Subject: a loader for boards and door leaves

Hello,

We sell edge-banding lines to furniture and door factories. Their boards still go between floor stacks and the line by hand. We want to offer a gantry panel loader with vacuum grippers, complete with five roller stations: three at floor level for stacks, and two raised ones that join the line. We would build 40 a year, and aim at a works cost under €45,000 each without the control cabinet, which we supply.

Boards measure up to 2,440 x 1,220 mm and weigh up to 100 kg. The smallest regular piece is a door leaf of 1,981 x 762 mm. Stacks reach 1.6 m above the floor and weigh up to 2.5 t. We need three boards a minute, averaged over a full stack, between the farthest stack and either raised station, for 4,000 hours a year in wood dust.

The line fixes some sizes. The raised rollers' tops are at 930 mm, with the two stations' centres 6,650 mm apart. Stacks arrive on trolleys with rollers 300 mm high. The bay is 10.5 m long and has 4.8 m of headroom. Our installers can't lift more than 1.5 t at once.

There is 400 V three-phase supply for 7 kW installed, 24 V for controls, and air at 6 bar. Electrical work follows EN 60204-1. A stop or power cut must not drop a board, and if the air fails there must be time to set it down. A fitter must be able to work safely under the raised head.

We cut, bend, weld, turn, mill, grind and paint in our own works, and print plastic parts. Our suppliers cast, forge, extrude, stamp, mould plastics and rubber, cut gears, heat-treat and stock the usual machine elements.

Regards,
Head of product, panel lines

# The design

## What the line asks of the two axes

The outer stations are 6,650 mm apart, with three floor beds between them at 1,730 mm pitch. The longest trip is 5,190 mm. The grippers' foam face has to go from just under the 300 mm bed rollers to above a 1,600 mm stack with a board hanging on it. I take 275 to 1,775 mm, a stroke of 1,500.

Estimated moving masses, to be weighed: carriage 231 kg, ram 113, head 79, board 100. That is 523 kg on the beam and 292 kg on the lift. Three cases size the frame:

- Full load at mid-span: 523 x 9.81 = 5.1 kN, taken as if it all hung at the ram, 352 mm in front of the beam's centre.
- Carriage into its end buffer at full speed: 560 J with the rotor counted, about 24 kN at full squeeze.
- The lift's brake closing: 30 N m x 10 / 0.030 m = 10 kN at the rack.

## Carrying a load that hangs in front of the beam

| Choice | Taken | Alternative, and why it loses |
|---|---|---|
| Beam | Box tube 304.8 x 254 x 7.9 | A 300 mm wide-flange beam weighs 117 kg/m against 66, and is about 85 times softer in torsion |
| Frame | Columns and beam bolted together | Welded whole, about 1.7 t: over the 1.5 t lift |
| Lift | One-piece ram | A telescopic ram saves height, but needs a second set of guides; one piece tops out at 4,345 mm |
| Grip | Foam bars with metered holes | Suction cups spaced for a large board hang open beside a door and must be moved or shut |
| Drives | Rack and pinion on both axes | A belt suits the travel, but a broken one would drop the ram; one kind of drive is cheaper to buy and stock |

Mid-span sag under load is 5,130 x 8,708³ / (48 x 210,000 x 1.17e8) = 2.9 mm. Torsion adds 0.3 mrad, or 0.6 mm at the lowest foam position.

The buffer's 24 kN gives each column 12 kN x 2.07 m = 25 kN m at its top, with the feet counted as hinges. Ten M16 bolts per flange take it, with about 14.5 kN on the farthest, 450 mm from the edge of the column or knee on which the joint tips; class 8.8, which the order must state, has a proof load of 91 kN. A plated box round each beam end spreads it. Across the beam, the columns widen to 1,300 mm at the floor, against the tipping moment of the load in front.

## Guides and the ram

Two size 30 rails stand 225 mm apart on the beam's front. If all 5.1 kN hung at the ram's centre, 187 mm from the blocks, each block would see 5.1 x 187 / 225 / 2 = 2.1 kN horizontally, besides 1.3 kN of weight, against a rating of 38.7 kN.

The ram is a 127 mm square tube with a 4.8 mm wall. When the travel accelerates at 2.5 m/s², head and board push with 179 x 2.5 = 450 N at the end of about 1.85 m, and the tube bends 0.8 mm. An 80 x 5 tube would bend 3.3 mm and has no room for two rails.

## Getting the lift motor past the ram

Both axes use a 3 kW servo motor and a 120 mm planetary gearbox, with a 30-tooth pinion of module 2.

| | Travel, 5:1 | Lift, 10:1 |
|---|---|---|
| Speed | 1.26 m/s | 0.63 m/s |
| Needed at the rack | 710 kg x 2.5 = 1,780 N, rotor included | 292 x 9.81 = 2,860 N to hold |
| Rated at the rack | 2,190 N | 4,390 N |
| Gearbox at peak | 215 of 330 N m | 215 of 230 N m, torque limited |

With its pinion directly on the ram's rack, the lift gearbox would reach within 61 mm of the ram's centre, and the tube is 63.5 mm to its side. A 67-tooth idler moves the drive out to 255 mm. Its bearing carries both tooth forces: 20 kN when the brake closes. A double-row 3208, with about 34 kN static rating, bears that.

## Holding a door as well as a full board

Three bars at 900 mm pitch span 1,930 mm, inside a 1,981 mm door. Each has 60 foam cells with a 0.8 mm hole apiece. A 762 mm door leaves 24 cells open. At an estimated 0.33 bar the other 36 hold 36 x 714 mm² x 0.033 = 850 N, so three bars hold 2,550 N. Travel at 2.5 m/s² with friction of 0.5 asks 100 x (9.81 + 5) = 1,480 N.

Each bar hangs on two sprung shoulder screws with 31 mm of stroke. It can follow a sloping board, and gives way when the foam goes 25 mm below the bed rollers for the last thin board.

## Straight seats on a welded frame

Machining a 9 m beam from heavy section would work against the cost aim. Flats are welded on to a laser line with 0.5 mm of stock. The weldment is stress relieved, then its seats are ground and drilled in one set-up. The lower rail lies on pins and is the master.

| Family | Material | Process, and what it asks |
|---|---|---|
| Columns, end boxes, carriage | S235 | Laser or plasma, few bends, welded; flat plates that locate each other |
| Rail and rack seats, ribs | S235 flat | Sawn, ground after welding; stock on the seat only |
| Covers, trays, guards | DC01 | Laser and bend; long ones have slotted holes |
| Pinions, idler | 16MnCr5 | Turned, hobbed, hardened, bore ground |
| Head block | Aluminium 5052 | Cut, bent, TIG welded; light, as it rides on the lift |
| Gripper bodies, conveyor beams | 6063 extrusion | Sawn to length; slots and air channel come with the section |
| Roller pedestals | A380 | Die-cast: 64 a loader, 2,560 a year, pay for a die; 3.5 mm walls, 1.5° draft |
| Foam pads, gaskets | Foam, NBR | Cut from sheet |

Rails, racks, gearboxes, motors, rollers, chains and valves are bought.

## Leads and air

Two motor cables, two encoder cables, a signal cable, an earth wire and a 12 mm hose rise in the far column and lie in trays behind the beam. An energy chain takes them to the carriage; signals and air continue through a second chain to the head. The power and signal sockets differ in size and can't be interchanged; the two encoder sockets are alike and must be marked. As swapped leads could make an axis run away, one pair must also get a different key. A lubricator feeds all eight guide blocks and both drives' teeth.

## Building and servicing it

The columns stand loose on jack screws, the beam is bolted on, and only then are the floor anchors drilled. The carriage hangs on the lower blocks while its screws go in. The ram comes off forwards on two saddles. A 16 mm bolt pins the ram at three heights.

## Check against the brief

- **Board sizes:** met if the shortest door lies within 42 mm of the ram's centre lengthwise: the outer foam cells reach 948 mm from it, and half a door is 990. The floor beds have no end stop, and stopping on their rear eye, 1,141 mm behind the ram's centre, would leave a door about 150 mm too far back. A stop or an eye for doors must be added; until then stacks must be placed to a mark.
- **100 kg:** to be tested; drives and guides carry it by calculation, but vacuum and head arms rest on estimates.
- **1.6 m stacks:** met; 135 mm clear under a 40 mm board.
- **2.5 t stacks:** to be tested. With rolling friction of 0.05 the chain pulls 1.9 kN of the motor's 2.5.
- **Three a minute:** 9.3 s travel, 6.4 s lifting and 2.5 s for approach, grip and release give 3.3. To be tested.
- **4,000 h in dust:** wipers and lubricator serve it; life to be tested. The 0.8 mm suction holes have no filter; if they clog in the test, one must be added.
- **930, 300 and 6,650 mm:** met.
- **Bay and headroom:** met, 9.32 m of 10.5 and 4,345 mm of 4,800.
- **1.5 t lift:** the beam, dressed, is estimated at 1.03 t; to be weighed.
- **Supply:** 400 V met; 7 kW installed missed, as all the motors' ratings add up to 8.4 kW. The controller runs one bed at a time, which leaves 3 + 3 + 0.75 + 0.16 = 6.9 kW at the shafts; the draw with losses must still be measured. Question to the buyer: does the 7 kW limit only what runs at once? If not, smaller servo motors have to be worked out. 24 V met: brake, valves, sensors and lubricator run on it. Ejectors use 315 l/min at 6 bar, but get 5.6 after the hose, so their suction must be measured at that.
- **Stop or power cut:** suction valves stay open without power. A full-torque stop at 9.3 m/s² asks 2.8 kN of grip, so a 100 kg door could slide, and a run into an end buffer would throw it off. Missed for such a door; larger boards to be tested. Every travel stop, mains or not, must be held to 2.5 m/s², which takes 1.26² / (2 x 2.5) = 0.32 m, and speed must be monitored toward both ends so that no buffer is hit at speed. The model that follows has none of the changes asked for in these notes; they hold up its release, and so does the open question on the 7 kW.
- **Air failure:** the loader itself stores no air. A 10 l receiver with a non-return valve, and a pressure switch ahead of the valve, must be added on the head, as beside the customer's cabinet it wouldn't cover a hose that bursts on the machine; its weight comes on the lift. The hose loses 0.4 bar, so from 5.6 bar down to an estimated 3.5 it feeds the ejectors' 5.25 l/s for 10 x 2.1 / 5.25 = 4.0 s; stopping the travel and lowering take about 3. To be tested. A burst between head and bars still isn't covered; the line's fence must keep people out.
- **Work under the head:** to be tested. The pin bridges 19 mm from carriage to ram, and bends with 2,860 x 21.6 / 402 = 154 MPa. If the brake fails, the ram drops on to it through the play in its 18 mm hole, which at least doubles that; the blow must be worked out, and the pin's size and steel specified to suit. No switch confirms that it is in. A safety switch must be added that proves the pin fully home in the ram and then keeps the lift's torque off. If the ram has come to rest on the pin, a hoist must take its weight before the pin is drawn.
- **EN 60204-1:** earth points provided, and pins in the panel, so that the cabinet's live leads can have shrouded contacts; to be tested.
- **€45,000:** not costed; bought parts and works hours have to be added up. Twin drives, welded seats, die-cast pedestals and bought rollers serve it.

Weak spots still open: the brake's whole torque would put 30 x 10 = 300 N m on the lift gearbox, which is rated for 230, so its emergency rating must be checked, and a smaller brake fitted if that is under 300, as a broken gearbox would drop the head; the travel buffers take 600 J against 560, but a motor still driving with its peak 6.6 kN adds 330 over 50 mm of squeeze, so larger ones are needed; the slim head arms give about 3 mm at full load (estimate); and over a raised station only the controller stops the lift at the rollers, so a safety-rated lower limit must be added there.

design.py (build123d, millimetres) builds the pieces and their assembly, and ends with product, the parts list, where each made piece names the folder of its shop programs. Part 1 of 6:

FILE: design.py
"""Two-column gantry panel loader with foam vacuum grippers, with its five roller stations."""

import math

from build123d import *


# Stock sheet and plate
T1, T2, T3, T5, T6, T8, T10, T13, T16, T19 = 1.52, 1.9, 3.04, 4.76, 6.35, 7.94, 9.53, 12.7, 15.88, 19.05

TUBE_WALL, TUBE_R = 3, 6  # light box sections
THIN_BEND, SCREW_SLOT = 4, 4  # long guards and trays: inside radius of their bends, and how far their screw holes are drawn out lengthwise

GRIND = 0.5
SEAT_T = T13 - GRIND
FACED_T = T16 - GRIND  # the flanges of columns, beam and ram, whose joint faces are ground after welding

# Metric screws: pitch, clearance hole, socket head (diameter, key), hexagon (across flats, head, nut)
PITCH = {4: 0.7, 5: 0.8, 6: 1, 8: 1.25, 10: 1.5, 12: 1.75, 16: 2, 20: 2.5}
CLEAR = {4: 4.5, 5: 5.5, 6: 6.6, 8: 9, 10: 11, 12: 13.5, 16: 17.5, 20: 22}
SOCKET_HEAD = {4: (7, 3), 5: (8.5, 4), 6: (10, 5), 8: (13, 6), 10: (16, 8), 12: (18, 10)}
BUTTON_HEAD = {5: (9.5, 2.75, 3), 6: (10.5, 3.3, 4)}
HEXAGON = {6: (10, 4, 5.2), 10: (16, 6.4, 8.4), 12: (18, 7.5, 10.8), 16: (24, 10, 14.8), 20: (30, 12.5, 18)}
M8_BORE, M8_SINK = 14, 8.5  # counterbore for an M8 socket head
G18, G18_PITCH, G38, G38_PITCH, G12, G12_PITCH = 9.73, 0.907, 16.66, 1.337, 20.96, 1.814  # ISO 228 pipe threads G1/8, G3/8 and G1/2

# Beam: two lengths of box section, butt welded at a third of the span, with a plated box round each end
BEAM_L, BEAM_Z, BEAM_H, BEAM_D = 9000, 2100, 304.8, 254
BEAM_WALL, BEAM_R = T8, 16
BEAM_TOP, BEAM_FRONT, BEAM_MID = BEAM_Z + BEAM_H, -BEAM_D / 2, BEAM_Z + BEAM_H / 2
TUBE_L = BEAM_L / 2 - T10
NEAR_TUBE_L, VENT_HOLE, VENT_AT = 6000, 8, 500
WELD_X = TUBE_L - NEAR_TUBE_L
BOX_L, BOX_H = 525, 368
BOX_X = BEAM_L / 2 - BOX_L
GUSSET_W, GUSSET_H, GUSSET_XS = 60, 135, (130, 460)
FLANGE_L, FLANGE_W = 570, 430
FLANGE_BOLTS = [(75 + 110 * i, y) for i in range(5) for y in (-180, 180)]
FLANGE_DOWELS, FLANGE_DOWEL = [(240, -180), (350, 180)], 12

# Columns
COLUMN_W, COLUMN_D = 292, BEAM_D + 2 * T10
COLUMN_X, COLUMN_TOP = (BEAM_L - COLUMN_W) / 2, BEAM_Z - 2 * FACED_T
COLUMN_H, FLARE_H, FLARE_W, FLARE_R = COLUMN_TOP - T19, 985, 1300, 10
KNEE_W, KNEE_H = 170, 220
BASE_W, BASE_L, GROUT_HOLE = 340, 1460, 80
ANCHORS = [(x, y) for x in (-120, 0, 120) for y in (-692, 692)]
ANCHOR_H, LEG_ANCHOR_H = 48, 25
JACKS = [(x, y) for x in (-60, 60) for y in (-692, 692)]
PANEL_W, PANEL_H, PANEL_Z, PANEL_RIM = 240, 420, 510, 28  # plug panel in the far column
PANEL_SCREWS = [(x * (PANEL_W / 2 - 12), y * (PANEL_H / 2 - 12)) for x in (-1, 1) for y in (-1, 1)]
# Heavy-duty connectors of three sizes, so that no lead fits another's: place, screw pitch, contacts across and along, contact diameter
SERVO_PLUG = dict(x=60, screws=130, across=2, along=12, pin=2.5)  # size 24B
STATION_PLUG = dict(x=0, screws=103, across=2, along=8, pin=2.5)  # size 16B
SIGNAL_PLUG = dict(x=-60, screws=83, across=6, along=7, pin=1.6)  # size 10B
PLUGS, PLUG_Y, PLUG_CUT_W, PLUG_CUT_SHORT, PLUG_SCREW_W = (SERVO_PLUG, STATION_PLUG, SIGNAL_PLUG), 105, 35, 18, 32
ENCODER_SOCKETS, ENCODER_THREAD, ENCODER_PITCH = [(15, -25), (60, -25)], 20, 1.5  # round connector M23
AIR_INLET_AT, AIR_INLET_HOLE, INLET_NUT_T = (-55, 0), 17, 5
GROMMET_HOLE = 50

# Split cable entry frames, which clamp each lead and pass its plug: one in the panel, one high in the far column's back
ENTRY_SIZE, ENTRY_CUT, ENTRY_SCREWS = (148, 72, 17), (112, 48), (130, 54)
STATION_ENTRY_Y, TRUNK_ENTRY_Z = -140, 1880
TRUNK_LEADS = [(16 * (i - 3), 0, d) for i, d in enumerate((12, 11, 14, 8, 13, 8, 5))]  # air, signals, lift motor and encoder, travel motor and encoder, earth
STATION_LEADS = [(13 * (k // 2 - 3.5), 20 * (k % 2 - 0.5), 9 if k < 10 and k % 2 == 0 else 5) for k in range(16)]

# Floor duct behind the stations, and its branch to the plug panel
FLOOR_DUCT_L, FLOOR_DUCT_W, FLOOR_DUCT_H, FLOOR_DUCT_T, FLOOR_DUCTS = 2750, 200, 45, 1.5, 3
FLOOR_DUCT_Y, BRANCH_X, BRANCH_L, FLOOR_ANCHOR_Y, FLOOR_ANCHOR_IN = 1300, -4670, 1280, 82, 300
KNOCKOUT_PITCH, KNOCKOUT_W, KNOCKOUT_H, LEAD_PITCH = 250, 60, 25, 9

# Profile rails: width, height, waist, hole pitch, screw, counterbore (diameter, depth); block: height, gap, width, length, steel length, hole pitch, thread depth
RAIL_30 = dict(w=28, h=26, waist=20.5, pitch=80, screw=8, bore=14, sink=12, high=45, gap=6, wide=60, long=97.4, steel=70, holes=40, deep=10)
RAIL_25 = dict(w=23, h=22, waist=16.6, pitch=60, screw=6, bore=11, sink=9, high=40, gap=5.5, wide=48, long=84, steel=58, holes=35, deep=8)
TRAVEL_SEAT_L, TRAVEL_SEAT_W, TRAVEL_RAIL_ZS = 3920, 47.625, (2140, 2365)
RAIL_STAGGER = RAIL_30["pitch"]  # the two rails' joints lie this far to either side of the seats' joint
TRAVEL_RAIL_L, SHORT_RAIL_L = TRAVEL_SEAT_L + RAIL_STAGGER, TRAVEL_SEAT_L - RAIL_STAGGER
DATUM_PIN, DATUM_PIN_L, DATUM_PROUD = 6, 16, 4.5  # the lower rail is the master and lies on a row of pins; the upper one is lined up from it
DATUM_PINS = [(720 * (i - 2.5), -(RAIL_30["w"] + DATUM_PIN) / 2) for i in range(6)]
LIFT_RAIL_L, LIFT_RAIL_Z, LIFT_RAIL_X, LIFT_SEAT_W = 2100, 2520, 38, 31.75

# Racks and gears
MODULE, PRESSURE_ANGLE, BACKLASH = 2, 20, 0.12
TOOTH = math.pi * MODULE
RACK_TEETH, RACK_W, RACK_PITCH_LINE, RACK_HOLE_Y, RACK_DOWEL = 316, 24, 22, 9, 6
RACK_L, RACK_BORE, RACK_SINK = RACK_TEETH * TOOTH, 11, 7
RACK_SCREWS = [RACK_L * (i - 7.5) / 16 for i in range(16)]
RACK_DOWELS = [-RACK_L * 7 / 16, RACK_L * 7 / 16]
TRAVEL_RACKS, LIFT_RACKS, LIFT_RACK_Z = 4, 1, 2550  # sections
TRAVEL_RACK_SEAT_H, LIFT_RACK_SEAT_H, LIFT_RACK_SEAT_T, LIFT_LEDGE_T = 66.675, 25.4, T19 - GRIND, T6 - GRIND
PINION_TEETH, IDLER_TEETH = 30, 67
PINION_R, IDLER_R = MODULE * PINION_TEETH / 2, MODULE * IDLER_TEETH / 2
PINION_START, PINION_FACE, PINION_L, PINION_HUB, HUB_FILLET = 19, 24, 41, 48, 0.8
GEAR_PLANE = PINION_START + PINION_FACE / 2
KEY_W, KEY_H, KEY_L, KEY_SUNK, KEYWAY_TOP = 10, 8, 32, 5, 19.3  # DIN 6885 A
END_WASHER_D, END_WASHER_T, END_WASHER_CHAMFER = 48, 10, 1
IDLER_FACE, IDLER_L, IDLER_HUB, IDLER_LIP, IDLER_LIP_D = 22, 42, 100, 3, 73
BEARING_BORE, BEARING_D, BEARING_W = 40, 80, 30.2  # double-row ball bearing 3208, which carries the pinion's and the rack's tooth forces together
BEARING_RING, BEARING_RECESS, BEARING_GAP = 5, 4, 0.05  # a ring's end face; balls and seals are drawn as part of the rings, set back and with a gap
CIRCLIP_GROOVE, CIRCLIP_SLOT, CIRCLIP_T = 83.5, 2.65, 2.5  # DIN 472 80 x 2.5
IDLER_START = GEAR_PLANE - IDLER_FACE / 2
BEARING_START = IDLER_START + IDLER_LIP
PIN_HOLE, PIN_SPIGOT_L, PIN_COLLAR, PIN_BORE, PIN_LEAD = 25, 15, 48, 13, 0.8
PIN_SEAT_L = BEARING_W + 0.2
PIN_SPIGOT, PIN_SEAT, IDLER_SEAT = PIN_HOLE - 0.02, BEARING_BORE + 0.005, BEARING_D - 0.01  # g6 in the plate, k5 in the bearing, M7 round it

# Gearbox, frame 120, and servo motor, flange 180
GEARBOX_D, GEARBOX_L, ADAPTER_L, GEARBOX_PILOT, GEARBOX_PCD = 120, 120, 40, 90, 108
SHAFT_D, SHAFT_END, SHAFT_SHOULDER = 32, 58, 40
HUB_SCREW_AT = (23.2, 6, -100)  # in the clamping hub
TRAVEL_RATIO, LIFT_RATIO = 5, 10
MOTOR_W, MOTOR_FLANGE, MOTOR_L, BRAKE_L, ENCODER_L = 180, 20, 160, 33, 42
MOTOR_PILOT, MOTOR_PCD, MOTOR_SHAFT, MOTOR_SHAFT_L = 114.3, 200, 35, 79
MOTOR_RPM, MOTOR_NM, MOTOR_PEAK_NM = 2000, 14.3, 43
POWER_PLUG_AT, ENCODER_PLUG_AT = (0, 135, -120), (0, 100, -20)

# Gearbox plates, which slide toward the rack on two ribs each
DRIVE_PLATE_BACK, DRIVE_PLATE_W, SLOT_PLAY = 100, 250, 4
RIB_Y, RIB_BACK, SETTING_BAR_OVER = 105, 115, 25.4 + GRIND
TRAVEL_PLATE_FRONT, TRAVEL_RIB_FRONT, TRAVEL_RIB_H, TRAVEL_PLATE_SCREWS = 70, 15, 139.7 - GRIND, (-75, -5)
LIFT_PLATE_FRONT, LIFT_RIB_FRONT, LIFT_RIB_H, LIFT_PLATE_SCREWS = 130, 130, 88.9 - GRIND, (-75, 100)

# Carriage
CARRIAGE_X = 3380
COVER_W, COVER_Z, COVER_H, COVER_FRONT = 960, 2080, 635, -428
COVER_CUT_W, COVER_CUT_H = 195, 220
COVER_GAP, COVER_LOW_GAP, COVER_CHAIN_GAP, COVER_RIM = 95, 215, 436, 18
BLOCK_PAD_L, BLOCK_PAD_W, BLOCK_PAD_T, DATUM_PAD_T = 70, 76.2, 25, 28.575  # the pads leave room for stop and buffer to pass behind the plate
RELIEF_W, RELIEF_DEEP = 3.6, 1  # at the foot of a ground shoulder
PLATE_BACK = BEAM_FRONT - SEAT_T - RAIL_30["high"] - BLOCK_PAD_T
PLATE_FRONT = PLATE_BACK - T16
PLATE_TOP = COVER_Z + COVER_H - T1
TRAVEL_BLOCKS = [(x, z) for z in TRAVEL_RAIL_ZS for x in (-250, 250)]
SADDLE_ZS, SADDLE_L, SADDLE_W, SADDLE_T, SADDLE_SEAT, SADDLE_PLAY = (2175, 2590), 236, 88.9, 15, 12, 1  # each carries two lift blocks
SADDLE_SCREW_X, SADDLE_DOWEL, SADDLE_MARGIN, M6_BORE, M6_SINK = 103, 8, 4, 11, 6.5
SADDLE_SCREWS, SADDLE_DOWELS = [(x, y) for x in (-SADDLE_SCREW_X, SADDLE_SCREW_X) for y in (-28, 28)], [(-SADDLE_SCREW_X, 0), (SADDLE_SCREW_X, 0)]
SADDLE_SHOULDER = LIFT_RAIL_X + RAIL_25["wide"] / 2
LIFT_BLOCKS = [(x, z) for x in (-LIFT_RAIL_X, LIFT_RAIL_X) for z in SADDLE_ZS]
STRIKER_L, STRIKER_D, STRIKER_H, STRIKER_FACE = 624, 63.5, 25.4, 76
LEDGE_L, LEDGE_H, LEDGE_D = 38.1, 50.8, 44.45
LOCK_Z, LOCK_PIN, LOCK_HOLE, LOCK_THREAD, LOCK_PITCH, LOCK_STROKE = PLATE_TOP - LEDGE_H / 2, 16, 16.5, 24, 1.5, 28  # service lock
LOCK_LIFTS, RAM_LOCK_HOLE, LOCK_SLEEVE_L = (0, 300, 575), 18, 50
CABLE_WINDOWS, CABLE_WINDOW = [(-180, 2675), (290, 2436)], 44
JUNCTION_AT, JUNCTION_SIZE = (170, 2510), (120, 120, 60)
LUBRICATOR_AT, LUBRICATOR_SIZE = (360, 2560), (90, 150, 100)
DISTRIBUTOR_AT, DISTRIBUTOR_SIZE, OIL_OUTLETS, OIL_PITCH = (400, 2370), (30, 110, 25), 10, 10
OIL_HOLES, OIL_HOLE, NOZZLE_GAP, NOZZLE_HEAD = [(185, 2215), (185, 2290)], 14, 4, 10
BOX_FIXING = 0.3  # a box's four tapped feet lie this share of its sides from the middle

# Earth points: a ring terminal under an M6 screw on bare metal
LUG_T, LUG_L, LUG_BARREL = 1, 19, 5.6
COLUMN_EARTHS, CARRIAGE_EARTH, STATION_EARTH = [(50, -265), (-50, -265)], (-60, 2490), (0, -115)

# Limit switches. Travel: from full speed the drive stops 710 kg (rotor and board included) in 85, and 20 ms of delay add 25; 130 lie between trip and buffer.
# Lift: each flag covers one switch, which drops the speed to 100 mm/s (70 going down, with the delay), and 90 later both, which stops the axis in 4.
SENSOR_D, SENSOR_L, SENSOR_HOLE, SENSOR_GAP, SENSOR_NUT, SENSOR_EARLY = 18, 90, 18.5, 4, 4, 5  # a switch trips 5 before its flag's edge
TRAVEL_SENSORS, LIFT_SENSORS = [(140, 2195), (140, 2310)], [(0, 2430), (0, 2520)]
FLAG_L, FLAG_W, TRAVEL_FLAG_L = 130, 25.4, 200
TRAVEL_TRIP, TRAVEL_OVERRUN, LIFT_OVERRUN = 3400, 130, 15
TRAVEL_END = TRAVEL_TRIP + TRAVEL_OVERRUN

# End stops: a buffer takes its axis at full speed with no help from the drive, 560 J on the travel (about 24 kN at the end of 50 of squeeze), and 190 J on the lift, whose brake takes the weight
STOP_L, STOP_D, STOP_T, STOP_SCREW_X = 100, 50.8, 38.1, 32
PAD_L, PAD_W = 100, 38
TRAVEL_BUFFER, LIFT_BUFFER, BUFFER_STUD = 70, 50, 28  # each is as long as it is wide
STOP_X = TRAVEL_END + STRIKER_L / 2 + T16 + TRAVEL_BUFFER + STOP_T / 2
LOW_STOP_X = -160

# Gripper bars
FOAM_Z, FOAM_T, FOAM_LOW, FOAM_HIGH = 1175, 20, 275, 1775  # the lowest lies 25 under the bed's rollers, within the bars' spring travel; the highest leaves the buffer its squeeze under the cover
BAR_L, BAR_W, BAR_H, BAR_PITCH = 1236, 130, 50, 900
BAR_WALL, BAR_LIP_W, BAR_LIP_H, BAR_SLOT_Y, BAR_EDGE = 4, 21, 14, 45, 4
DUCT_BORE, DUCT_BORE_Z = 20, 35  # exhaust channel
AIR_CAP_T, EXHAUST_CAP_T = 38.1, 25.4
CAP_SCREWS = [(y, z) for y in (-58, 58) for z in (8, 41)]
CAP_POCKET, CAP_POCKET_Z, CAP_POCKET_DEEP = (66, 32), 31, 12
EJECTOR_COLLAR, EJECTOR_BODY, PORT_DRILL = 23, 19.4, 8.8
EJECTOR_NOSE, EJECTOR_SEAT, AIR_PORT_Z, BLOW_PORT_Y, SWITCH_PORT_Y, AIR_WAY, PORT_DEEP = 14, 22, 29, 26, 24, 6, 9
EJECTOR_NOZZLE, EJECTOR_L, EJECTOR_WAIST, EJECTOR_STAGES, STAGE_PORT = 1.3, 110, 16, (48, 78), 12  # the second and third stages draw through ports in the channel's wall
O_RING, O_RING_CORD, O_RING_GROOVE, O_RING_AT = 15, 3, 4, 100  # squeezed by a sixth in the exhaust channel
GASKET_T, GASKET_FITTED = 1.5, 1.25  # solid rubber under the caps
SPONGE_T, REBATE, REBATE_W, SPONGE_LAP = 3, 2, 108, 14  # sponge rubber above the valve plate, which is screwed down on the lands beside it
SOLE_FROM, SOLE_TO = -BAR_L / 2 - GASKET_FITTED - EXHAUST_CAP_T, BAR_L / 2 + GASKET_FITTED + AIR_CAP_T
SOLE_SCREWS = [(168 * (i - 3.5), y) for i in range(8) for y in (-59, 59)]
SUCTION_CELLS = [(40 * (i - 14.5), y) for i in range(30) for y in (-28, 28)]
CELL_W, CELL_L, METERING_HOLE, SOLE_SINK = 20, 40, 0.8, 9
BAR_Z = FOAM_Z + FOAM_T + T3

# Head frame: 40 series profiles, slot 8
PROFILE, PROFILE_CORE, SLOT_W, SLOT_LIP, SLOT_ROOM, SLOT_DEEP = 40, 6.8, 8, 4.5, 19, 12.2
HANGER_X, HANGER_REACH, HANGER_PLATE, HANGER_SCREW_X = 470, 40, 76.2, 25
FOOT_L, FOOT_W = 120, 38.1
ROD_D, ROD_L, ROD_HEAD = 16, 90, 24  # ISO 7379 shoulder screw
BUSH_D, BUSH_GRIP, BUSH_BORE, BUSH_L, BUSH_RIM, BUSH_FLANGE, BUSH_LEAD = 22, 0.06, 16.2, 40, 28, 3, 0.5
BUSH_SLOT, BUSH_NOSE = 2, 21.5
SPRING_D, SPRING_WIRE, SPRING_COILS, SPRING_FREE = 30, 2.8, 8, 82
SPRING_L = ROD_L - BUSH_FLANGE - T16
BAR_STROKE = SPRING_L - PROFILE
FOOT_TOP = BAR_Z + BAR_H + T19
CROSS_L, CROSS_TOP = 1040, FOOT_TOP + SPRING_L
ARM_X, ARM_L, ARM_TOP = 260, 2 * (BAR_PITCH - HANGER_REACH) + PROFILE, CROSS_TOP + PROFILE
ARM_PLATE_W, ARM_PLATE_H, ARM_PLATE_CUT = 150, 135, 40
ARM_PLATE_SCREW = (0, 1.5 * PROFILE)
ANGLE_W, ANGLE_T, ANGLE_SCREW_Y, CROSS_WASHER = 36, 6, 26, (8.4, 23, 4)
ARM_SPACER, ARM_SPACER_L = 38.1, 370  # square bar that is welded under the head plate for each arm
HEAD_PLATE_L, HEAD_PLATE_W, HEAD_PLATE_Z = 700, 400, ARM_TOP + ARM_SPACER
HEAD_TOP = HEAD_PLATE_Z + T16
SKIRT_H, SKIRT_BEND = 76, 10  # webs and cheeks close the head plate to a block, which the arms pass through
WEB_GAP, CHEEK_GAP, CHEEK_SLOT = 1, 16, (70, 36)  # round an arm; outside it, where leads and hoses pass; the opening for the middle bar's leads
HOSE_SLOT_X, HOSE_SLOT = 305, (124, 26)  # the outer bars' hoses go down into the block
HEAD_SCREW_YS = (-170, -60, 60, 170)
HEAD_SCREWS = [(x, y) for x in (-ARM_X, ARM_X) for y in HEAD_SCREW_YS]
CONTACT_GAP, CONTACT_Z, CONTACT_SETBACK = 2, 43, 45  # at each hanger a sensor sees the shoulder screw's head once it has risen by 6
CONTACT_FOOT, CONTACT_W, CONTACT_H, CONTACT_SCREW_XS = 70, 110, 62, (25, 55)
VALVES_X, VALVES_SIZE = 155, (90, 120, 50)
STACK_EYE_AT, STACK_EYE_DROP = (-170, -130), 40  # looks down, and slows the lift 100 above the stack

# Ram
RAM_W, RAM_WALL, RAM_R, RAM_TOP = 127, T5, 9.5, 3740
SADDLE_BACK = PLATE_FRONT + GRIND
RAM_BACK = SADDLE_BACK - SADDLE_SEAT - RAIL_25["high"] - SEAT_T
RAM_Y, RAM_Z = RAM_BACK - RAM_W / 2, HEAD_TOP + FACED_T
RAM_FLANGE_W, RAM_FLANGE_L = 200, 300
SHOE_W, SHOE_D, SHOE_H = 177.8, 127, 40  # the step in front of the ram, which stiffens its flange; the head's leads go down through it
SHOE_Y = -(RAM_W + SHOE_D) / 2
RAM_BOLTS = [(x, y) for x in (-62, 0, 62) for y in (-168, -84, 84) if (x, y) != (0, -168)]
GUARD_W, GUARD_D, GUARD_Z, GUARD_L, GUARD_BEND = 180, 34, 1535, 2210, 5.5
GUARD_SCREWS = [(x, 220 + 620 * i) for i in range(4) for x in (-35, 35)]
SPACER_D, SPACER_L = 15.875, 38
GUARD_FRONT = RAM_Y - RAM_W / 2 - SPACER_L - T2
HEAD_BOX_Z, HEAD_BOX_SIZE = 1600, (140, 130, 75)
HEAD_GLAND_Y, HEAD_GLAND_Z = GUARD_FRONT - RAM_Y - HEAD_BOX_SIZE[2] / 2, HEAD_BOX_Z - HEAD_BOX_SIZE[1] / 2 - 14
LEAD_SLOT, LEAD_GAP = (100, 26), 6  # under the head box's glands
DUCT_W, DUCT_D, DUCT_X, DUCT_Z, DUCT_L = 76.2, 101.6, 122, 1510, 1050
DUCT_ARM_ZS, DUCT_ARM = (1600, 2400), (50.8, 25.4)
LIFT_LOW, LIFT_HIGH = FOAM_LOW - FOAM_Z, FOAM_HIGH - FOAM_Z
LOW_STOP_Z = HEAD_TOP + LIFT_HIGH + LIFT_BUFFER + STOP_T / 2
TOP_STOP_Z = PLATE_TOP - LIFT_LOW + LIFT_BUFFER + STOP_T / 2

# Places of the two drives on the carriage
DRIVE_X = -(RAM_W / 2 + LIFT_LEDGE_T + RACK_PITCH_LINE + 2 * IDLER_R + PINION_R)
LIFT_DRIVE_Y, LIFT_DRIVE_Z = PLATE_FRONT - LIFT_RIB_H - T16, 2340
TRAVEL_DRIVE_Y, TRAVEL_DRIVE_Z = PLATE_BACK + TRAVEL_RIB_H + T16, 2507
TRAVEL_RACK_Y, TRAVEL_RACK_Z = TRAVEL_DRIVE_Y - GEAR_PLANE - RACK_W / 2, TRAVEL_DRIVE_Z - PINION_R - RACK_PITCH_LINE
LIFT_RACK_Y = LIFT_DRIVE_Y + GEAR_PLANE - RACK_W / 2
MOTOR_WINDOW, SOCKET_NOTCH, MOTOR_GROMMET_Z = 186, (44, 140), 2525
TRAVEL_NOZZLE_AT, TRAVEL_NOZZLE_L = (DRIVE_X, TRAVEL_DRIVE_Z + PINION_R + MODULE + NOZZLE_GAP), 140  # drips on the travel pinion
LIFT_NOZZLE_AT, LIFT_NOZZLE_L = (DRIVE_X + PINION_R + IDLER_R, LIFT_DRIVE_Z + IDLER_R + MODULE + NOZZLE_GAP), 90  # drips on the idler

# Energy chains: pitch, height, width; a joint's full bend; headings of the links in the loop; straight links before and after it; degrees that a joint gives beyond straight and beyond its full bend
# The travel chain is towed above the top of its loop, and slopes down into it. Its upper run is 3.8 m long at most and sags by about 60; when worn it glides in the raised trays along the beam's far half
TRAVEL_CHAIN = dict(pitch=100, high=70, wide=125, bend=36, loop=(36, 72, 108, 144, 155, 165), fixed=35, moving=2, play=0.2)
LIFT_CHAIN = dict(pitch=67, high=44, wide=100, bend=30, loop=(30, 60, 90, 120, 150), fixed=13, moving=13, play=3)
CHAIN_SIDE, CHAIN_PIN, CHAIN_END_L, CHAIN_END_HOLE, CHAIN_END_PITCH = 14, 18, 95, 70, 30
CHAIN_END_PLAY = 3  # the moving end bracket pivots
TRAVEL_CHAIN_START = (465, 225, 2285)
LIFT_CHAIN_Z = 2665
TRAYS_A_SIDE, TRAY_L, TRAY_W, TRAY_H, TRAY_X, TRAY_SCREW_Y = 3, 1350, 176, 60, 50, 73
TRAY_BRACKET_XS, TRAY_BRACKET_L, TRAY_BRACKET_W, TRAY_BRACKET_H, TRAY_BRACKET_R = (180, 1060), 190, 60, 90, 8
TRAY_Z = TRAVEL_CHAIN_START[2] - TRAVEL_CHAIN["high"] / 2 - T2
GLIDE_SPACER_L, GLIDE_SPACER_WALL = TRAVEL_CHAIN["high"] - T2, 3.175  # sets the glide trays level with the top of the lower run
TOW_ARM_L, TOW_ARM_W = 505, 76.2
CHAIN_LUG_L, CHAIN_LUG_H, DUCT_LUG_H = 185, 80, 150

# Floor roller beds
BED_XS, BED_Y, BED_L, BED_W = (-1540, 190, 1920), -1795, 2800, 1360
BED_LOW, BED_SIDE_H, BED_FLANGE, BED_BEND = 45, 250, 60, 5
BED_IN = BED_W / 2 - BED_FLANGE
BED_TIE = (50.8, 152.4)
BED_ROLLERS, BED_ROLLER_D, BED_HEIGHT, BED_AXLE = 13, 76, 300, 20
AXLE_SPIGOT, AXLE_SPIGOT_L, SPIGOT_HOLE, AXLE_PLAY, AXLE_LEAD, AXLE_SWING = 12, 14, 12.5, 2, 1.5, 2.5  # an axle is screwed to the drive side and floats in the other
LINK_PITCH, LINK_ROLLER, LINK_PLATE, SPROCKET_TEETH = 12.7, 8.51, 11.8, 12  # roller chain ISO 606 08B-1
MOTOR_TEETH = 21  # the chain pulls 2.5 kN at the motor's rated torque, a seventh of its breaking load
SPROCKET_R, MOTOR_SPROCKET_R = (LINK_PITCH / 2 / math.sin(math.pi / teeth) for teeth in (SPROCKET_TEETH, MOTOR_TEETH))
BED_PITCH, BED_DRIVE_DROP, SPROCKET_XS = 17 * LINK_PITCH, 127, (570, 597)
BED_DRIVE_AT = 7  # the motor's chain runs over this roller and the next
BED_ROLLER_Z = BED_HEIGHT - BED_ROLLER_D / 2
BED_ROLLER_YS = [BED_PITCH * (i - (BED_ROLLERS - 1) / 2) for i in range(BED_ROLLERS)]
BED_TIE_YS, BED_FOOT_OUT, FOOT_PAD_L = [i * (BED_L - BED_TIE[0]) / 2 for i in (-1, 0, 1)], 38, 140
BED_GUARD_W, BED_GUARD_LIP, BED_GUARD_NOTCH, BED_GUARD_YS = 129, 97, 39, (-1300, -450, 450, 1300)
PAN_X, PAN_LOW, PAN_TOP, PAN_GAP = BED_FLANGE - BED_GUARD_W + T2 + 0.4, 7, 198, 4  # the trough under the chains
BED_MOTOR_HOLE, BED_MOTOR_PCD, BED_MOTOR_GLAND = 94, 130, (-135, 120, 100)
BED_MOTOR_Y, BED_MOTOR_Z = BED_ROLLER_YS[BED_DRIVE_AT] + BED_PITCH / 2, BED_ROLLER_Z - BED_DRIVE_DROP
MOTOR_PLATE_W, MOTOR_PLATE_LOW, MOTOR_PLATE_TOP, TAKE_UP, BED_WINDOW = 190, -67, 149, 12, (112, 124)  # the plate slides down to tighten the chain
MOTOR_PLATE_SCREWS = [(x, y) for x in (-75, 75) for y in (-52, 120)]
ENTRY_EYE_Y, ENTRY_EYE_SIZE = -1145, (40, 50, 32)  # on the guard near each bed's front, looking across the rollers
ENTRY_EYE_SCREWS = [(0, -17), (0, 17)]

# Raised roller conveyors
CONVEYOR_XS, CONVEYOR_Y, CONVEYOR_L, CONVEYOR_HALF = (-3270, CARRIAGE_X), -1640, 2830, 720
SIDE_W, SIDE_H, SIDE_Z, SIDE_SLOTS, CAP_OVER = 60, 270, 550, (50, 215), 3
SIDE_WALL, SIDE_FLANGE = 3.5, 12
SIDE_IN = CONVEYOR_HALF - SIDE_W / 2
CONVEYOR_ROLLERS, CONVEYOR_PITCH, CONVEYOR_ROLLER_D, CONVEYOR_ROLLER_L, CONVEYOR_HEIGHT = 16, 175, 60, 1396, 930
CONVEYOR_ROLLER_Z = CONVEYOR_HEIGHT - CONVEYOR_ROLLER_D / 2
CONVEYOR_ROLLER_YS = [CONVEYOR_PITCH * (i - (CONVEYOR_ROLLERS - 1) / 2) for i in range(CONVEYOR_ROLLERS)]
BRACKET_H, BRACKET_W, BRACKET_R, BRACKET_LEAN = CONVEYOR_ROLLER_Z - SIDE_Z - SIDE_H, 30, 22, 13  # a die-cast pedestal: height, width and radius at the axle; slope of its flanks
BRACKET_FOOT_W, BRACKET_FOOT_L, BRACKET_FOOT_T, BRACKET_SCREW_YS = 50, 128, 5, (-54, 54)
BRACKET_WALL, BRACKET_DRAFT, BRACKET_FILLET = 3.5, 1.5, 1.5
AXLE_HEX, AXLE_HOLE, AXLE_END_PLAY, AXLE_END = 11, 11.4, 0.5, CONVEYOR_HALF + 18
MOTOR_ROLLER_AT = CONVEYOR_ROLLERS // 2  # each belt beside it drives half of the rollers
BELT_D, GROOVE_R, GROOVE_XS = 5, 26.5, (650, 675)
LEG, LEG_L, LEG_YS, LEG_PLATE_L, LEG_SCREW_Y, CROSS_BEAM_Z = (50.8, 177.8), 780, (-900, 900), 270, 115, 455
LEG_X, LEG_CHEEK_H, LEG_CHEEK_R = SIDE_IN - T6 - LEG[0] / 2, 235, 30  # the legs stand inside the side beams, which are screwed to their cheeks
LEG_CHEEK_Z = SIDE_Z + sum(SIDE_SLOTS) / 2
LEG_CHEEK_SCREWS = [(y, SIDE_Z + z - LEG_CHEEK_Z) for y in (-LEG_SCREW_Y, LEG_SCREW_Y) for z in SIDE_SLOTS]
CONVEYOR_TIE_YS = [y + TUBE_R + (LEG[0] - LEG[1]) / 2 for y in LEG_YS]
END_FRAME_H, UPRIGHT_W, END_FRAME_R = 405, 45, 35  # across the front: two uprights, and a bar that keeps a board from running off
END_BAR_L, END_BAR_H, END_BAR_D = 1470, 50, 45
END_FRAME_BEND, END_FRAME_HOLE = 5, 7
CROSS_ROD_D, CROSS_ROD_Y, CROSS_ROD_RISE = 31.75, -1095, 30  # spreads the side beams ahead of the front legs, above their upper slots
CROSS_ROD_WALL, ROD_TAB_L, ROD_TAB_H, ROD_TAB_SCREW_XS = 2, 100, 70, (-35, 35)
EYE_TAB_W, EYE_REACH, EYE_RISE = 50, 165, 45

UP, DOWN, LEFT, RIGHT, FRONT, BACK = (0, 0, 1), (0, 0, -1), (-1, 0, 0), (1, 0, 0), (0, -1, 0), (0, 1, 0)
ON_FLOOR = (Align.CENTER, Align.CENTER, Align.MIN)
HANGING = (Align.CENTER, Align.CENTER, Align.MAX)


# ---------------------------------------------------------------- features that many pieces share

def at(x, y, z, up=UP, along=None):
    """A place whose z axis points along up, and whose x axis points along along."""
    return Plane(origin=(x, y, z), x_dir=along or (BACK if abs(up[0]) > 0.9 else RIGHT), z_dir=up).location


def corners(dx, dy, x=0, y=0):
    return [(x + i * dx / 2, y + j * dy / 2) for i in (-1, 1) for j in (-1, 1)]


def on_circle(diameter):
    return corners(diameter / math.sqrt(2), diameter / math.sqrt(2))


def box_feet(size, x=0, y=0):
    return corners(2 * BOX_FIXING * size[0], 2 * BOX_FIXING * size[1], x, y)


def rail_holes(rail, length):
    count = int(length // rail["pitch"])
    return [rail["pitch"] * (i - (count - 1) / 2) for i in range(count)]


def along_rack(sections, offsets):
    """These offsets from the middle of each section of a rack."""
    return [RACK_L * (i - (sections - 1) / 2) + offset for i in range(sections) for offset in offsets]


def holes(diameter, points):
    """Round holes in the sketch that is open."""
    with Locations(*points):
        Circle(diameter / 2, mode=Mode.SUBTRACT)


def bores(diameter, depth, places):
    """Holes into the part that is open, each against the z axis of its place."""
    with Locations(*places):
        Cylinder(diameter / 2, depth, align=HANGING, mode=Mode.SUBTRACT)


def tapped(size, depth, places):
    """Blind threads, with the tap drill two pitches deeper."""
    bores(size, depth, places)
    bores(size - PITCH[size], depth + 2 * PITCH[size], places)


def screw_slots(size, points, angle):
    """A sketch of clearance holes that are drawn out along that angle."""
    with BuildSketch() as slots:
        with Locations(*points):
            SlotCenterToCenter(SCREW_SLOT, CLEAR[size], rotation=angle)
    return slots.sketch


def folded(points, thickness, radius):
    """The section of bent sheet whose middle runs through the points."""
    with BuildSketch() as section:
        with BuildLine():
            FilletPolyline(*points, radius=radius + thickness / 2)
        trace(line_width=thickness)
    return section.sketch


def turned(*outline):
    """A body of revolution about z from its half section, as (radius, z)."""
    with BuildPart() as body:
        with BuildSketch(Plane.XZ):
            Polygon(*outline, align=None)
        revolve(axis=Axis.Z)
    return body.part


def flat_bar(length, width, height):
    """Sawn bar along x, lying on z = 0."""
    with BuildPart() as bar:
        Box(length, width, height, align=ON_FLOOR)
    return bar.part


def box_tube(width, depth, wall, radius, length):
    """Sawn hollow section, standing on z = 0."""
    with BuildPart() as tube:
        with BuildSketch():
            RectangleRounded(width, depth, radius)
            RectangleRounded(width - 2 * wall, depth - 2 * wall, radius - wall, mode=Mode.SUBTRACT)
        extrude(amount=length)
    return tube.part


def cut_plate(outline, thickness, *drilled):
    """Plate with straight edges, lying on z = 0; drilled: (diameter, points)."""
    with BuildPart() as plate:
        with BuildSketch():
            Polygon(*outline, align=None)
            for diameter, points in drilled:
                holes(diameter, points)
        extrude(amount=thickness, dir=UP)
    return plate.part


def oblong(x0, x1, y0, y1):
    return [(x0, y0), (x1, y0), (x1, y1), (x0, y1)]


def chain_pins(chain):
    """The pins of an energy chain from its fixed end, and the heading of each link; the loop turns toward +z."""
    headings = [0] * chain["fixed"] + list(chain["loop"]) + [180] * chain["moving"]
    pins = [Vector()]
    for heading in headings:
        pins.append(pins[-1] + Vector(chain["pitch"], 0, 0).rotate(Axis.Y, -heading))
    return pins, headings


TRAVEL_CHAIN_END = Vector(TRAVEL_CHAIN_START) + chain_pins(TRAVEL_CHAIN)[0][-1]
LIFT_CHAIN_X = DUCT_X + LIFT_CHAIN["high"] / 2 + chain_pins(LIFT_CHAIN)[0][-1].Z


def chain_screws(chain, x=0):
    """The four screws of a chain's end, as (along, across)."""
    return corners(CHAIN_END_PITCH, chain["wide"] - CHAIN_SIDE, x)


# ---------------------------------------------------------------- columns

def make_base_plate():
    with BuildPart() as plate:
        with BuildSketch():
            RectangleRounded(BASE_W, BASE_L, 15)
            holes(GROUT_HOLE, [(0, 0)])
            holes(CLEAR[20], ANCHORS)
            holes(16, JACKS)
        extrude(amount=T19)
    return plate.part


def make_column_side():
    half = [(FLARE_W / 2, 0), (COLUMN_D / 2, FLARE_H), (COLUMN_D / 2, COLUMN_H)]
    return cut_plate(half + [(-x, y) for x, y in reversed(half)], T8)


def make_plug_side():
    """The far column's outer side, with the window for the plug panel."""
    with BuildPart() as side:
        add(make_column_side())
        with BuildSketch():
            with Locations((0, PANEL_Z - T19)):
                RectangleRounded(PANEL_W - 2 * PANEL_RIM, PANEL_H - 2 * PANEL_RIM, 10)
        extrude(amount=T8, mode=Mode.SUBTRACT)
        bores(6, T8, [(x, y + PANEL_Z - T19, T8) for x, y in PANEL_SCREWS + COLUMN_EARTHS])
    return side.part


def make_column_face():
    """Front or back of a column, between its sides: upright above, bent outward below."""
    lean = math.atan((FLARE_W - COLUMN_D) / 2 / FLARE_H)
    knuckle = (-T8 / 2, FLARE_H - T8 / 2 * math.tan(lean / 2))
    toe_z = T8 / 2 * math.sin(lean)
    toe = (knuckle[0] + (knuckle[1] - toe_z) * math.tan(lean), toe_z)
    with BuildPart() as face:
        extrude(Plane.YZ * folded([(-T8 / 2, COLUMN_H), knuckle, toe], T8, FLARE_R), amount=COLUMN_W / 2 - T8, both=True)
    return face.part


def make_cable_face():
    """The far column's back, with the opening by which the cables leave for the trays."""
    with BuildPart() as face:
        add(make_column_face())
        with BuildSketch(Plane.XZ):
            with Locations((0, TRUNK_ENTRY_Z - T19)):
                RectangleRounded(*ENTRY_CUT, 5)
        extrude(amount=T8, mode=Mode.SUBTRACT)
        bores(5, T8, [at(x, 0, z, BACK) for x, z in corners(*ENTRY_SCREWS, 0, TRUNK_ENTRY_Z - T19)])
    return face.part


def make_knee_cheek():
    return cut_plate([(0, 0), (-KNEE_W, 0), (0, -KNEE_H)], T8)


def make_knee_plate():
    slope = math.hypot(KNEE_W, KNEE_H)
    return cut_plate(oblong(T8 * KNEE_W / KNEE_H, slope - T8 * KNEE_H / KNEE_W, T8 - COLUMN_D / 2, COLUMN_D / 2 - T8), T8)


def column_flange(bolt_hole):
    with BuildPart() as plate:
        with BuildSketch():
            RectangleRounded(FLANGE_L, FLANGE_W, 10, align=(Align.MIN, Align.CENTER))
            holes(bolt_hole, FLANGE_BOLTS)
            holes(FLANGE_DOWEL, FLANGE_DOWELS)
        extrude(amount=FACED_T)
    return plate.part


def make_column_cap():
    return column_flange(16)


def make_plug_panel():
    with BuildPart() as panel:
        with BuildSketch():
            RectangleRounded(PANEL_W, PANEL_H, 6)
            holes(CLEAR[6], PANEL_SCREWS)
            for plug in PLUGS:
                with Locations((plug["x"], PLUG_Y)):
                    RectangleRounded(PLUG_CUT_W, plug["screws"] - PLUG_CUT_SHORT, 2, mode=Mode.SUBTRACT)
                holes(4, corners(PLUG_SCREW_W, plug["screws"], plug["x"], PLUG_Y))
            holes(ENCODER_THREAD, ENCODER_SOCKETS)
            holes(AIR_INLET_HOLE, [AIR_INLET_AT])
            with Locations((0, STATION_ENTRY_Y)):
                RectangleRounded(*ENTRY_CUT, 5, mode=Mode.SUBTRACT)
            holes(5, corners(*ENTRY_SCREWS, 0, STATION_ENTRY_Y))
        extrude(amount=T5)
    return panel.part


# ---------------------------------------------------------------- beam

def make_near_tube():
    return box_tube(BEAM_D, BEAM_H, BEAM_WALL, BEAM_R, NEAR_TUBE_L)


def make_far_tube():
    """The shorter length, with the closed beam's vent in its underside."""
    with BuildPart() as tube:
        add(box_tube(BEAM_D, BEAM_H, BEAM_WALL, BEAM_R, 2 * TUBE_L - NEAR_TUBE_L))
        bores(VENT_HOLE, BEAM_WALL, [at(0, -BEAM_H / 2, VENT_AT, FRONT)])
    return tube.part


def make_beam_foot():
    return column_flange(CLEAR[16])


def make_box_cheek():
    return cut_plate(oblong(0, BOX_L, 0, BOX_H), T10)


def make_box_lid():
    return cut_plate(oblong(0, BOX_L, -COLUMN_D / 2, COLUMN_D / 2), T10)


def make_box_end():
    return cut_plate(oblong(-BEAM_D / 2, BEAM_D / 2, 0, BOX_H), T10)


def make_box_filler():
    return cut_plate(oblong(-BEAM_D / 2, BEAM_D / 2, 0, BOX_H - BEAM_H), T10)


def make_gusset():
    return cut_plate([(0, 0), (GUSSET_W, 0), (GUSSET_W, T10), (T10, GUSSET_H), (0, GUSSET_H)], T10)


def rail_seat(rail, length, width):
    with BuildPart() as seat:
        add(flat_bar(length, width, SEAT_T))
        bores(rail["screw"], SEAT_T, [(x, 0, SEAT_T) for x in rail_holes(rail, length)])
    return seat.part


def make_travel_rail_seat():
    with BuildPart() as seat:
        add(rail_seat(RAIL_30, TRAVEL_SEAT_L, TRAVEL_SEAT_W))
        bores(DATUM_PIN, SEAT_T, [(x, y, SEAT_T) for x, y in DATUM_PINS])
    return seat.part


def rack_seat(racks, height, thickness, hole_y):
    """A flat that stands on its edge y = 0; the racks lie on its upper face. They are pitched with a gauge rack and screwed tight before the dowel holes are reamed through both."""
    with BuildPart() as seat:
        Box(racks * RACK_L, height, thickness, align=(Align.CENTER, Align.MIN, Align.MIN))
        bores(6, thickness, [(x, hole_y, thickness) for x in along_rack(racks, RACK_SCREWS)])
        bores(RACK_DOWEL, thickness, [(x, hole_y, thickness) for x in along_rack(racks, RACK_DOWELS)])
    return seat.part


def make_travel_rack_seat():
    return rack_seat(TRAVEL_RACKS // 2, TRAVEL_RACK_SEAT_H, SEAT_T, TRAVEL_RACK_Z + RACK_HOLE_Y - BEAM_TOP)


def make_travel_rack_ledge():
    """The shoulder under the rack's back, which keeps its pitch line parallel to the rails."""
    return flat_bar(TRAVEL_RACKS // 2 * RACK_L, T13, SEAT_T)


def make_stop_pad():
    return cut_plate(oblong(-PAD_L / 2, PAD_L / 2, -PAD_W / 2, PAD_W / 2), T16, (12, [(-STOP_SCREW_X, 0), (STOP_SCREW_X, 0)]))


def make_stop_block():
    with BuildPart() as block:
        add(flat_bar(STOP_L, STOP_T, STOP_D))
        bores(CLEAR[12], STOP_D, [(x, 0, STOP_D) for x in (-STOP_SCREW_X, STOP_SCREW_X)])
        bores(10, STOP_T, [at(0, STOP_T / 2, STOP_D / 2, BACK)])
    return block.part


def make_switch_flag():
    return flat_bar(FLAG_L, FLAG_W, T13)


def make_travel_flag():
    """Long enough to keep its switch covered through the overrun and the buffer's squeeze."""
    return flat_bar(TRAVEL_FLAG_L, FLAG_W, FLAG_W)


def make_tray_bracket():
    """A bent flat: its short leg is welded to the beam on x = 0, and the tray lies on its long leg at z = 0."""
    with BuildPart() as bracket:
        extrude(Plane.XZ * folded([(T6 / 2, -TRAY_BRACKET_H), (T6 / 2, -T6 / 2), (TRAY_BRACKET_L, -T6 / 2)], T6, TRAY_BRACKET_R), amount=TRAY_BRACKET_W / 2, both=True)
        bores(6, T6, [(TRAVEL_CHAIN_START[1] - BEAM_D / 2 + side * TRAY_SCREW_Y, 0, 0) for side in (-1, 1)])
    return bracket.part

def make_chain_tray():
    y = (TRAY_W - T2) / 2
    with BuildPart() as tray:
        extrude(Plane.YZ * folded([(-y, TRAY_H), (-y, T2 / 2), (y, T2 / 2), (y, TRAY_H)], T2, THIN_BEND), amount=TRAY_L, dir=RIGHT)
        extrude(screw_slots(6, [(x, side * TRAY_SCREW_Y) for x in TRAY_BRACKET_XS for side in (-1, 1)], 0), amount=T2, dir=UP, mode=Mode.SUBTRACT)
        bores(CLEAR[6], T2, [(x, y, T2) for x, y in chain_screws(TRAVEL_CHAIN, TRAVEL_CHAIN_START[0] - CHAIN_END_HOLE - TRAY_X)])
    return tray.part


def spacer(length, bore):
    with BuildPart() as tube:
        Cylinder(SPACER_D / 2, length, align=ON_FLOOR)
        bores(bore, length, [(0, 0, length)])
    return tube.part


def make_glide_spacer():
    return spacer(GLIDE_SPACER_L, SPACER_D - 2 * GLIDE_SPACER_WALL)


# ---------------------------------------------------------------- carriage

def cover_corners(inset):
    """The carriage's right half from its lower to its upper edge, as (x, height above the cover's underside)."""
    cut = math.atan2(COVER_CUT_H, COVER_CUT_W)
    return [(COVER_W / 2 - COVER_CUT_W - inset * math.tan(cut / 2), inset),
            (COVER_W / 2 - inset, COVER_CUT_H + inset * math.tan(math.pi / 4 - cut / 2)),
            (COVER_W / 2 - inset, COVER_H - inset)]


def cover_screws(side, inset, z):
    """Where the screws of a cover half stand: on the slope, twice on the side, and on top."""
    low, waist, top = (Vector(side * x, y, z) for x, y in cover_corners(inset))
    slope = Vector(side * COVER_CUT_H, -COVER_CUT_W, 0).normalized()
    middle = Vector(side * (COVER_W - COVER_CUT_W) / 2, COVER_CUT_H / 2, z) - slope * inset
    return [Plane(middle, z_dir=slope).location, *[at(top.X, y, z, (side, 0, 0)) for y in (COVER_CUT_H + 50, COVER_H - 70)],
            at(side * (COVER_W + 2 * COVER_CHAIN_GAP) / 4, top.Y, z, BACK)]


def make_carriage_plate():
    half = cover_corners(T1)
    local = lambda points: [(x, z - COVER_Z) for x, z in points]
    with BuildPart() as plate:
        with BuildSketch():
            Polygon(*half, *[(-x, y) for x, y in reversed(half)], align=None)
            holes(CLEAR[8], local(p for x, z in TRAVEL_BLOCKS for p in corners(RAIL_30["holes"], RAIL_30["holes"], x, z)))
            holes(10, local((x, z + y) for z in SADDLE_ZS for x, y in SADDLE_SCREWS))
            holes(SADDLE_DOWEL, local((x, z + y) for z in SADDLE_ZS for x, y in SADDLE_DOWELS))
            holes(CLEAR[5], local(box_feet(JUNCTION_SIZE, *JUNCTION_AT) + box_feet(LUBRICATOR_SIZE, *LUBRICATOR_AT) + box_feet(DISTRIBUTOR_SIZE, *DISTRIBUTOR_AT)))
            holes(SENSOR_D, local(TRAVEL_SENSORS + LIFT_SENSORS))
            holes(6, local([CARRIAGE_EARTH, TRAVEL_NOZZLE_AT, LIFT_NOZZLE_AT]))
            holes(OIL_HOLE, local(OIL_HOLES))
            holes(LOCK_THREAD, local([(0, LOCK_Z)]))
            holes(CABLE_WINDOW, local(CABLE_WINDOWS))
            holes(12, local((LOW_STOP_X + x, LOW_STOP_Z) for x in (-STOP_SCREW_X, STOP_SCREW_X)))
        extrude(amount=T16)
        with Locations(*[(0, z - COVER_Z, T16) for z in SADDLE_ZS]):  # the saddles' ground seats
            Box(SADDLE_L + 2 * SADDLE_MARGIN, SADDLE_W + 2 * SADDLE_MARGIN, GRIND, align=HANGING, mode=Mode.SUBTRACT)
        tapped(5, 13, cover_screws(-1, T1, T16 / 2) + cover_screws(1, T1, T16 / 2))
    return plate.part


def make_block_pad():
    """The seat of an upper travel block."""
    with BuildPart() as pad:
        add(flat_bar(BLOCK_PAD_L, BLOCK_PAD_W, BLOCK_PAD_T))
        bores(CLEAR[8], BLOCK_PAD_T, [(x, y, BLOCK_PAD_T) for x, y in corners(RAIL_30["holes"], RAIL_30["holes"])])
    return pad.part


def make_datum_pad():
    """The seat of a lower travel block; the carriage hangs on its shoulder while the screws go in."""
    with BuildPart() as pad:
        add(make_block_pad())
        with Locations((0, BLOCK_PAD_W / 2, 0)):
            Box(BLOCK_PAD_L, (BLOCK_PAD_W - RAIL_30["wide"]) / 2, DATUM_PAD_T, align=(Align.CENTER, Align.MAX, Align.MIN))
        with Locations((0, RAIL_30["wide"] / 2, BLOCK_PAD_T)):
            Box(BLOCK_PAD_L, RELIEF_W, RELIEF_DEEP, align=(Align.CENTER, Align.MAX, Align.MAX), mode=Mode.SUBTRACT)
    return pad.part


def saddle_block_screws():
    return [p for x in (-LIFT_RAIL_X, LIFT_RAIL_X) for p in corners(RAIL_25["holes"], RAIL_25["holes"], x)]


def make_saddle():
    """Holds two lift blocks, the right one against a shoulder. It is screwed on from the front beside the ram, and dowelled once the ram hangs plumb."""
    with BuildPart() as saddle:
        add(flat_bar(SADDLE_L, SADDLE_W, SADDLE_T))
        with Locations((SADDLE_SHOULDER, 0, SADDLE_SEAT)):
            Box(2 * SADDLE_SHOULDER + SADDLE_PLAY, SADDLE_W, SADDLE_T, align=(Align.MAX, Align.CENTER, Align.MIN), mode=Mode.SUBTRACT)
        bores(CLEAR[10], SADDLE_T, [(x, y, SADDLE_T) for x, y in SADDLE_SCREWS])
        bores(SADDLE_DOWEL, SADDLE_T, [(x, y, SADDLE_T) for x, y in SADDLE_DOWELS])
        bores(CLEAR[6], SADDLE_SEAT, [at(x, y, 0, DOWN) for x, y in saddle_block_screws()])
        bores(M6_BORE, M6_SINK, [at(x, y, 0, DOWN) for x, y in saddle_block_screws()])
    return saddle.part


def make_striker():
    """A rib across the carriage's back, between the two plates that meet the travel buffers."""
    return flat_bar(STRIKER_L, STRIKER_H, STRIKER_D)


def make_striker_plate():
    return cut_plate(oblong(-STRIKER_FACE / 2, STRIKER_FACE / 2, 0, STRIKER_FACE), T16)


def make_ledge():
    """What the ram's top buffer lands on; it also carries the service lock's pin close up to the ram."""
    with BuildPart() as ledge:
        add(flat_bar(LEDGE_L, LEDGE_H, LEDGE_D))
        bores(LOCK_HOLE, LEDGE_D, [(0, 0, LEDGE_D)])
    return ledge.part


def drive_rib(front, height, screws):
    with BuildPart() as rib:
        with Locations((-RIB_BACK, 0, 0)):
            Box(RIB_BACK + front, T19, height, align=(Align.MIN, Align.CENTER, Align.MIN))
        tapped(12, 24, [at(x, 0, 0, DOWN) for x in screws])
    return rib.part


def make_travel_rib():
    return drive_rib(TRAVEL_RIB_FRONT, TRAVEL_RIB_H, TRAVEL_PLATE_SCREWS)


def make_lift_rib():
    return drive_rib(LIFT_RIB_FRONT, LIFT_RIB_H, LIFT_PLATE_SCREWS)


def setting_bar(rib_height):
    """Joins two ribs, and carries the screw that pushes the gearbox plate into mesh."""
    with BuildPart() as bar:
        add(flat_bar(2 * RIB_Y + T19, T19, rib_height + SETTING_BAR_OVER))
        bores(10, T19, [at(0, T19 / 2, SETTING_BAR_OVER - T16 / 2, BACK)])
    return bar.part


def make_travel_setting_bar():
    return setting_bar(TRAVEL_RIB_H)


def make_lift_setting_bar():
    return setting_bar(LIFT_RIB_H)


def make_tow_arm():
    with BuildPart() as arm:
        Box(TOW_ARM_L, TOW_ARM_W, T13, align=(Align.MIN, Align.CENTER, Align.MIN))
        bores(6, T13, [(TRAVEL_CHAIN_START[1] - PLATE_BACK + y, x, T13) for x, y in chain_screws(TRAVEL_CHAIN)])
    return arm.part


def make_chain_lug():
    return cut_plate(oblong(0, CHAIN_LUG_L, -CHAIN_LUG_H / 2, CHAIN_LUG_H / 2), T10, (6, [(PLATE_FRONT - RAM_Y + y, x) for x, y in chain_screws(LIFT_CHAIN)]))


def gearbox_plate(front, screws):
    with BuildPart() as plate:
        with BuildSketch():
            with Locations((-DRIVE_PLATE_BACK, 0)):
                RectangleRounded(DRIVE_PLATE_BACK + front, DRIVE_PLATE_W, 10, align=(Align.MIN, Align.CENTER))
            holes(GEARBOX_PILOT, [(0, 0)])
            holes(CLEAR[8], on_circle(GEARBOX_PCD))
            with Locations(*[(x, y) for x in screws for y in (-RIB_Y, RIB_Y)]):
                SlotCenterToCenter(SLOT_PLAY, CLEAR[12], mode=Mode.SUBTRACT)
        extrude(amount=T16)
        bores(M8_BORE, M8_SINK, [(x, y, T16) for x, y in on_circle(GEARBOX_PCD)])
    return plate.part


def make_travel_gearbox_plate():
    return gearbox_plate(TRAVEL_PLATE_FRONT, TRAVEL_PLATE_SCREWS)
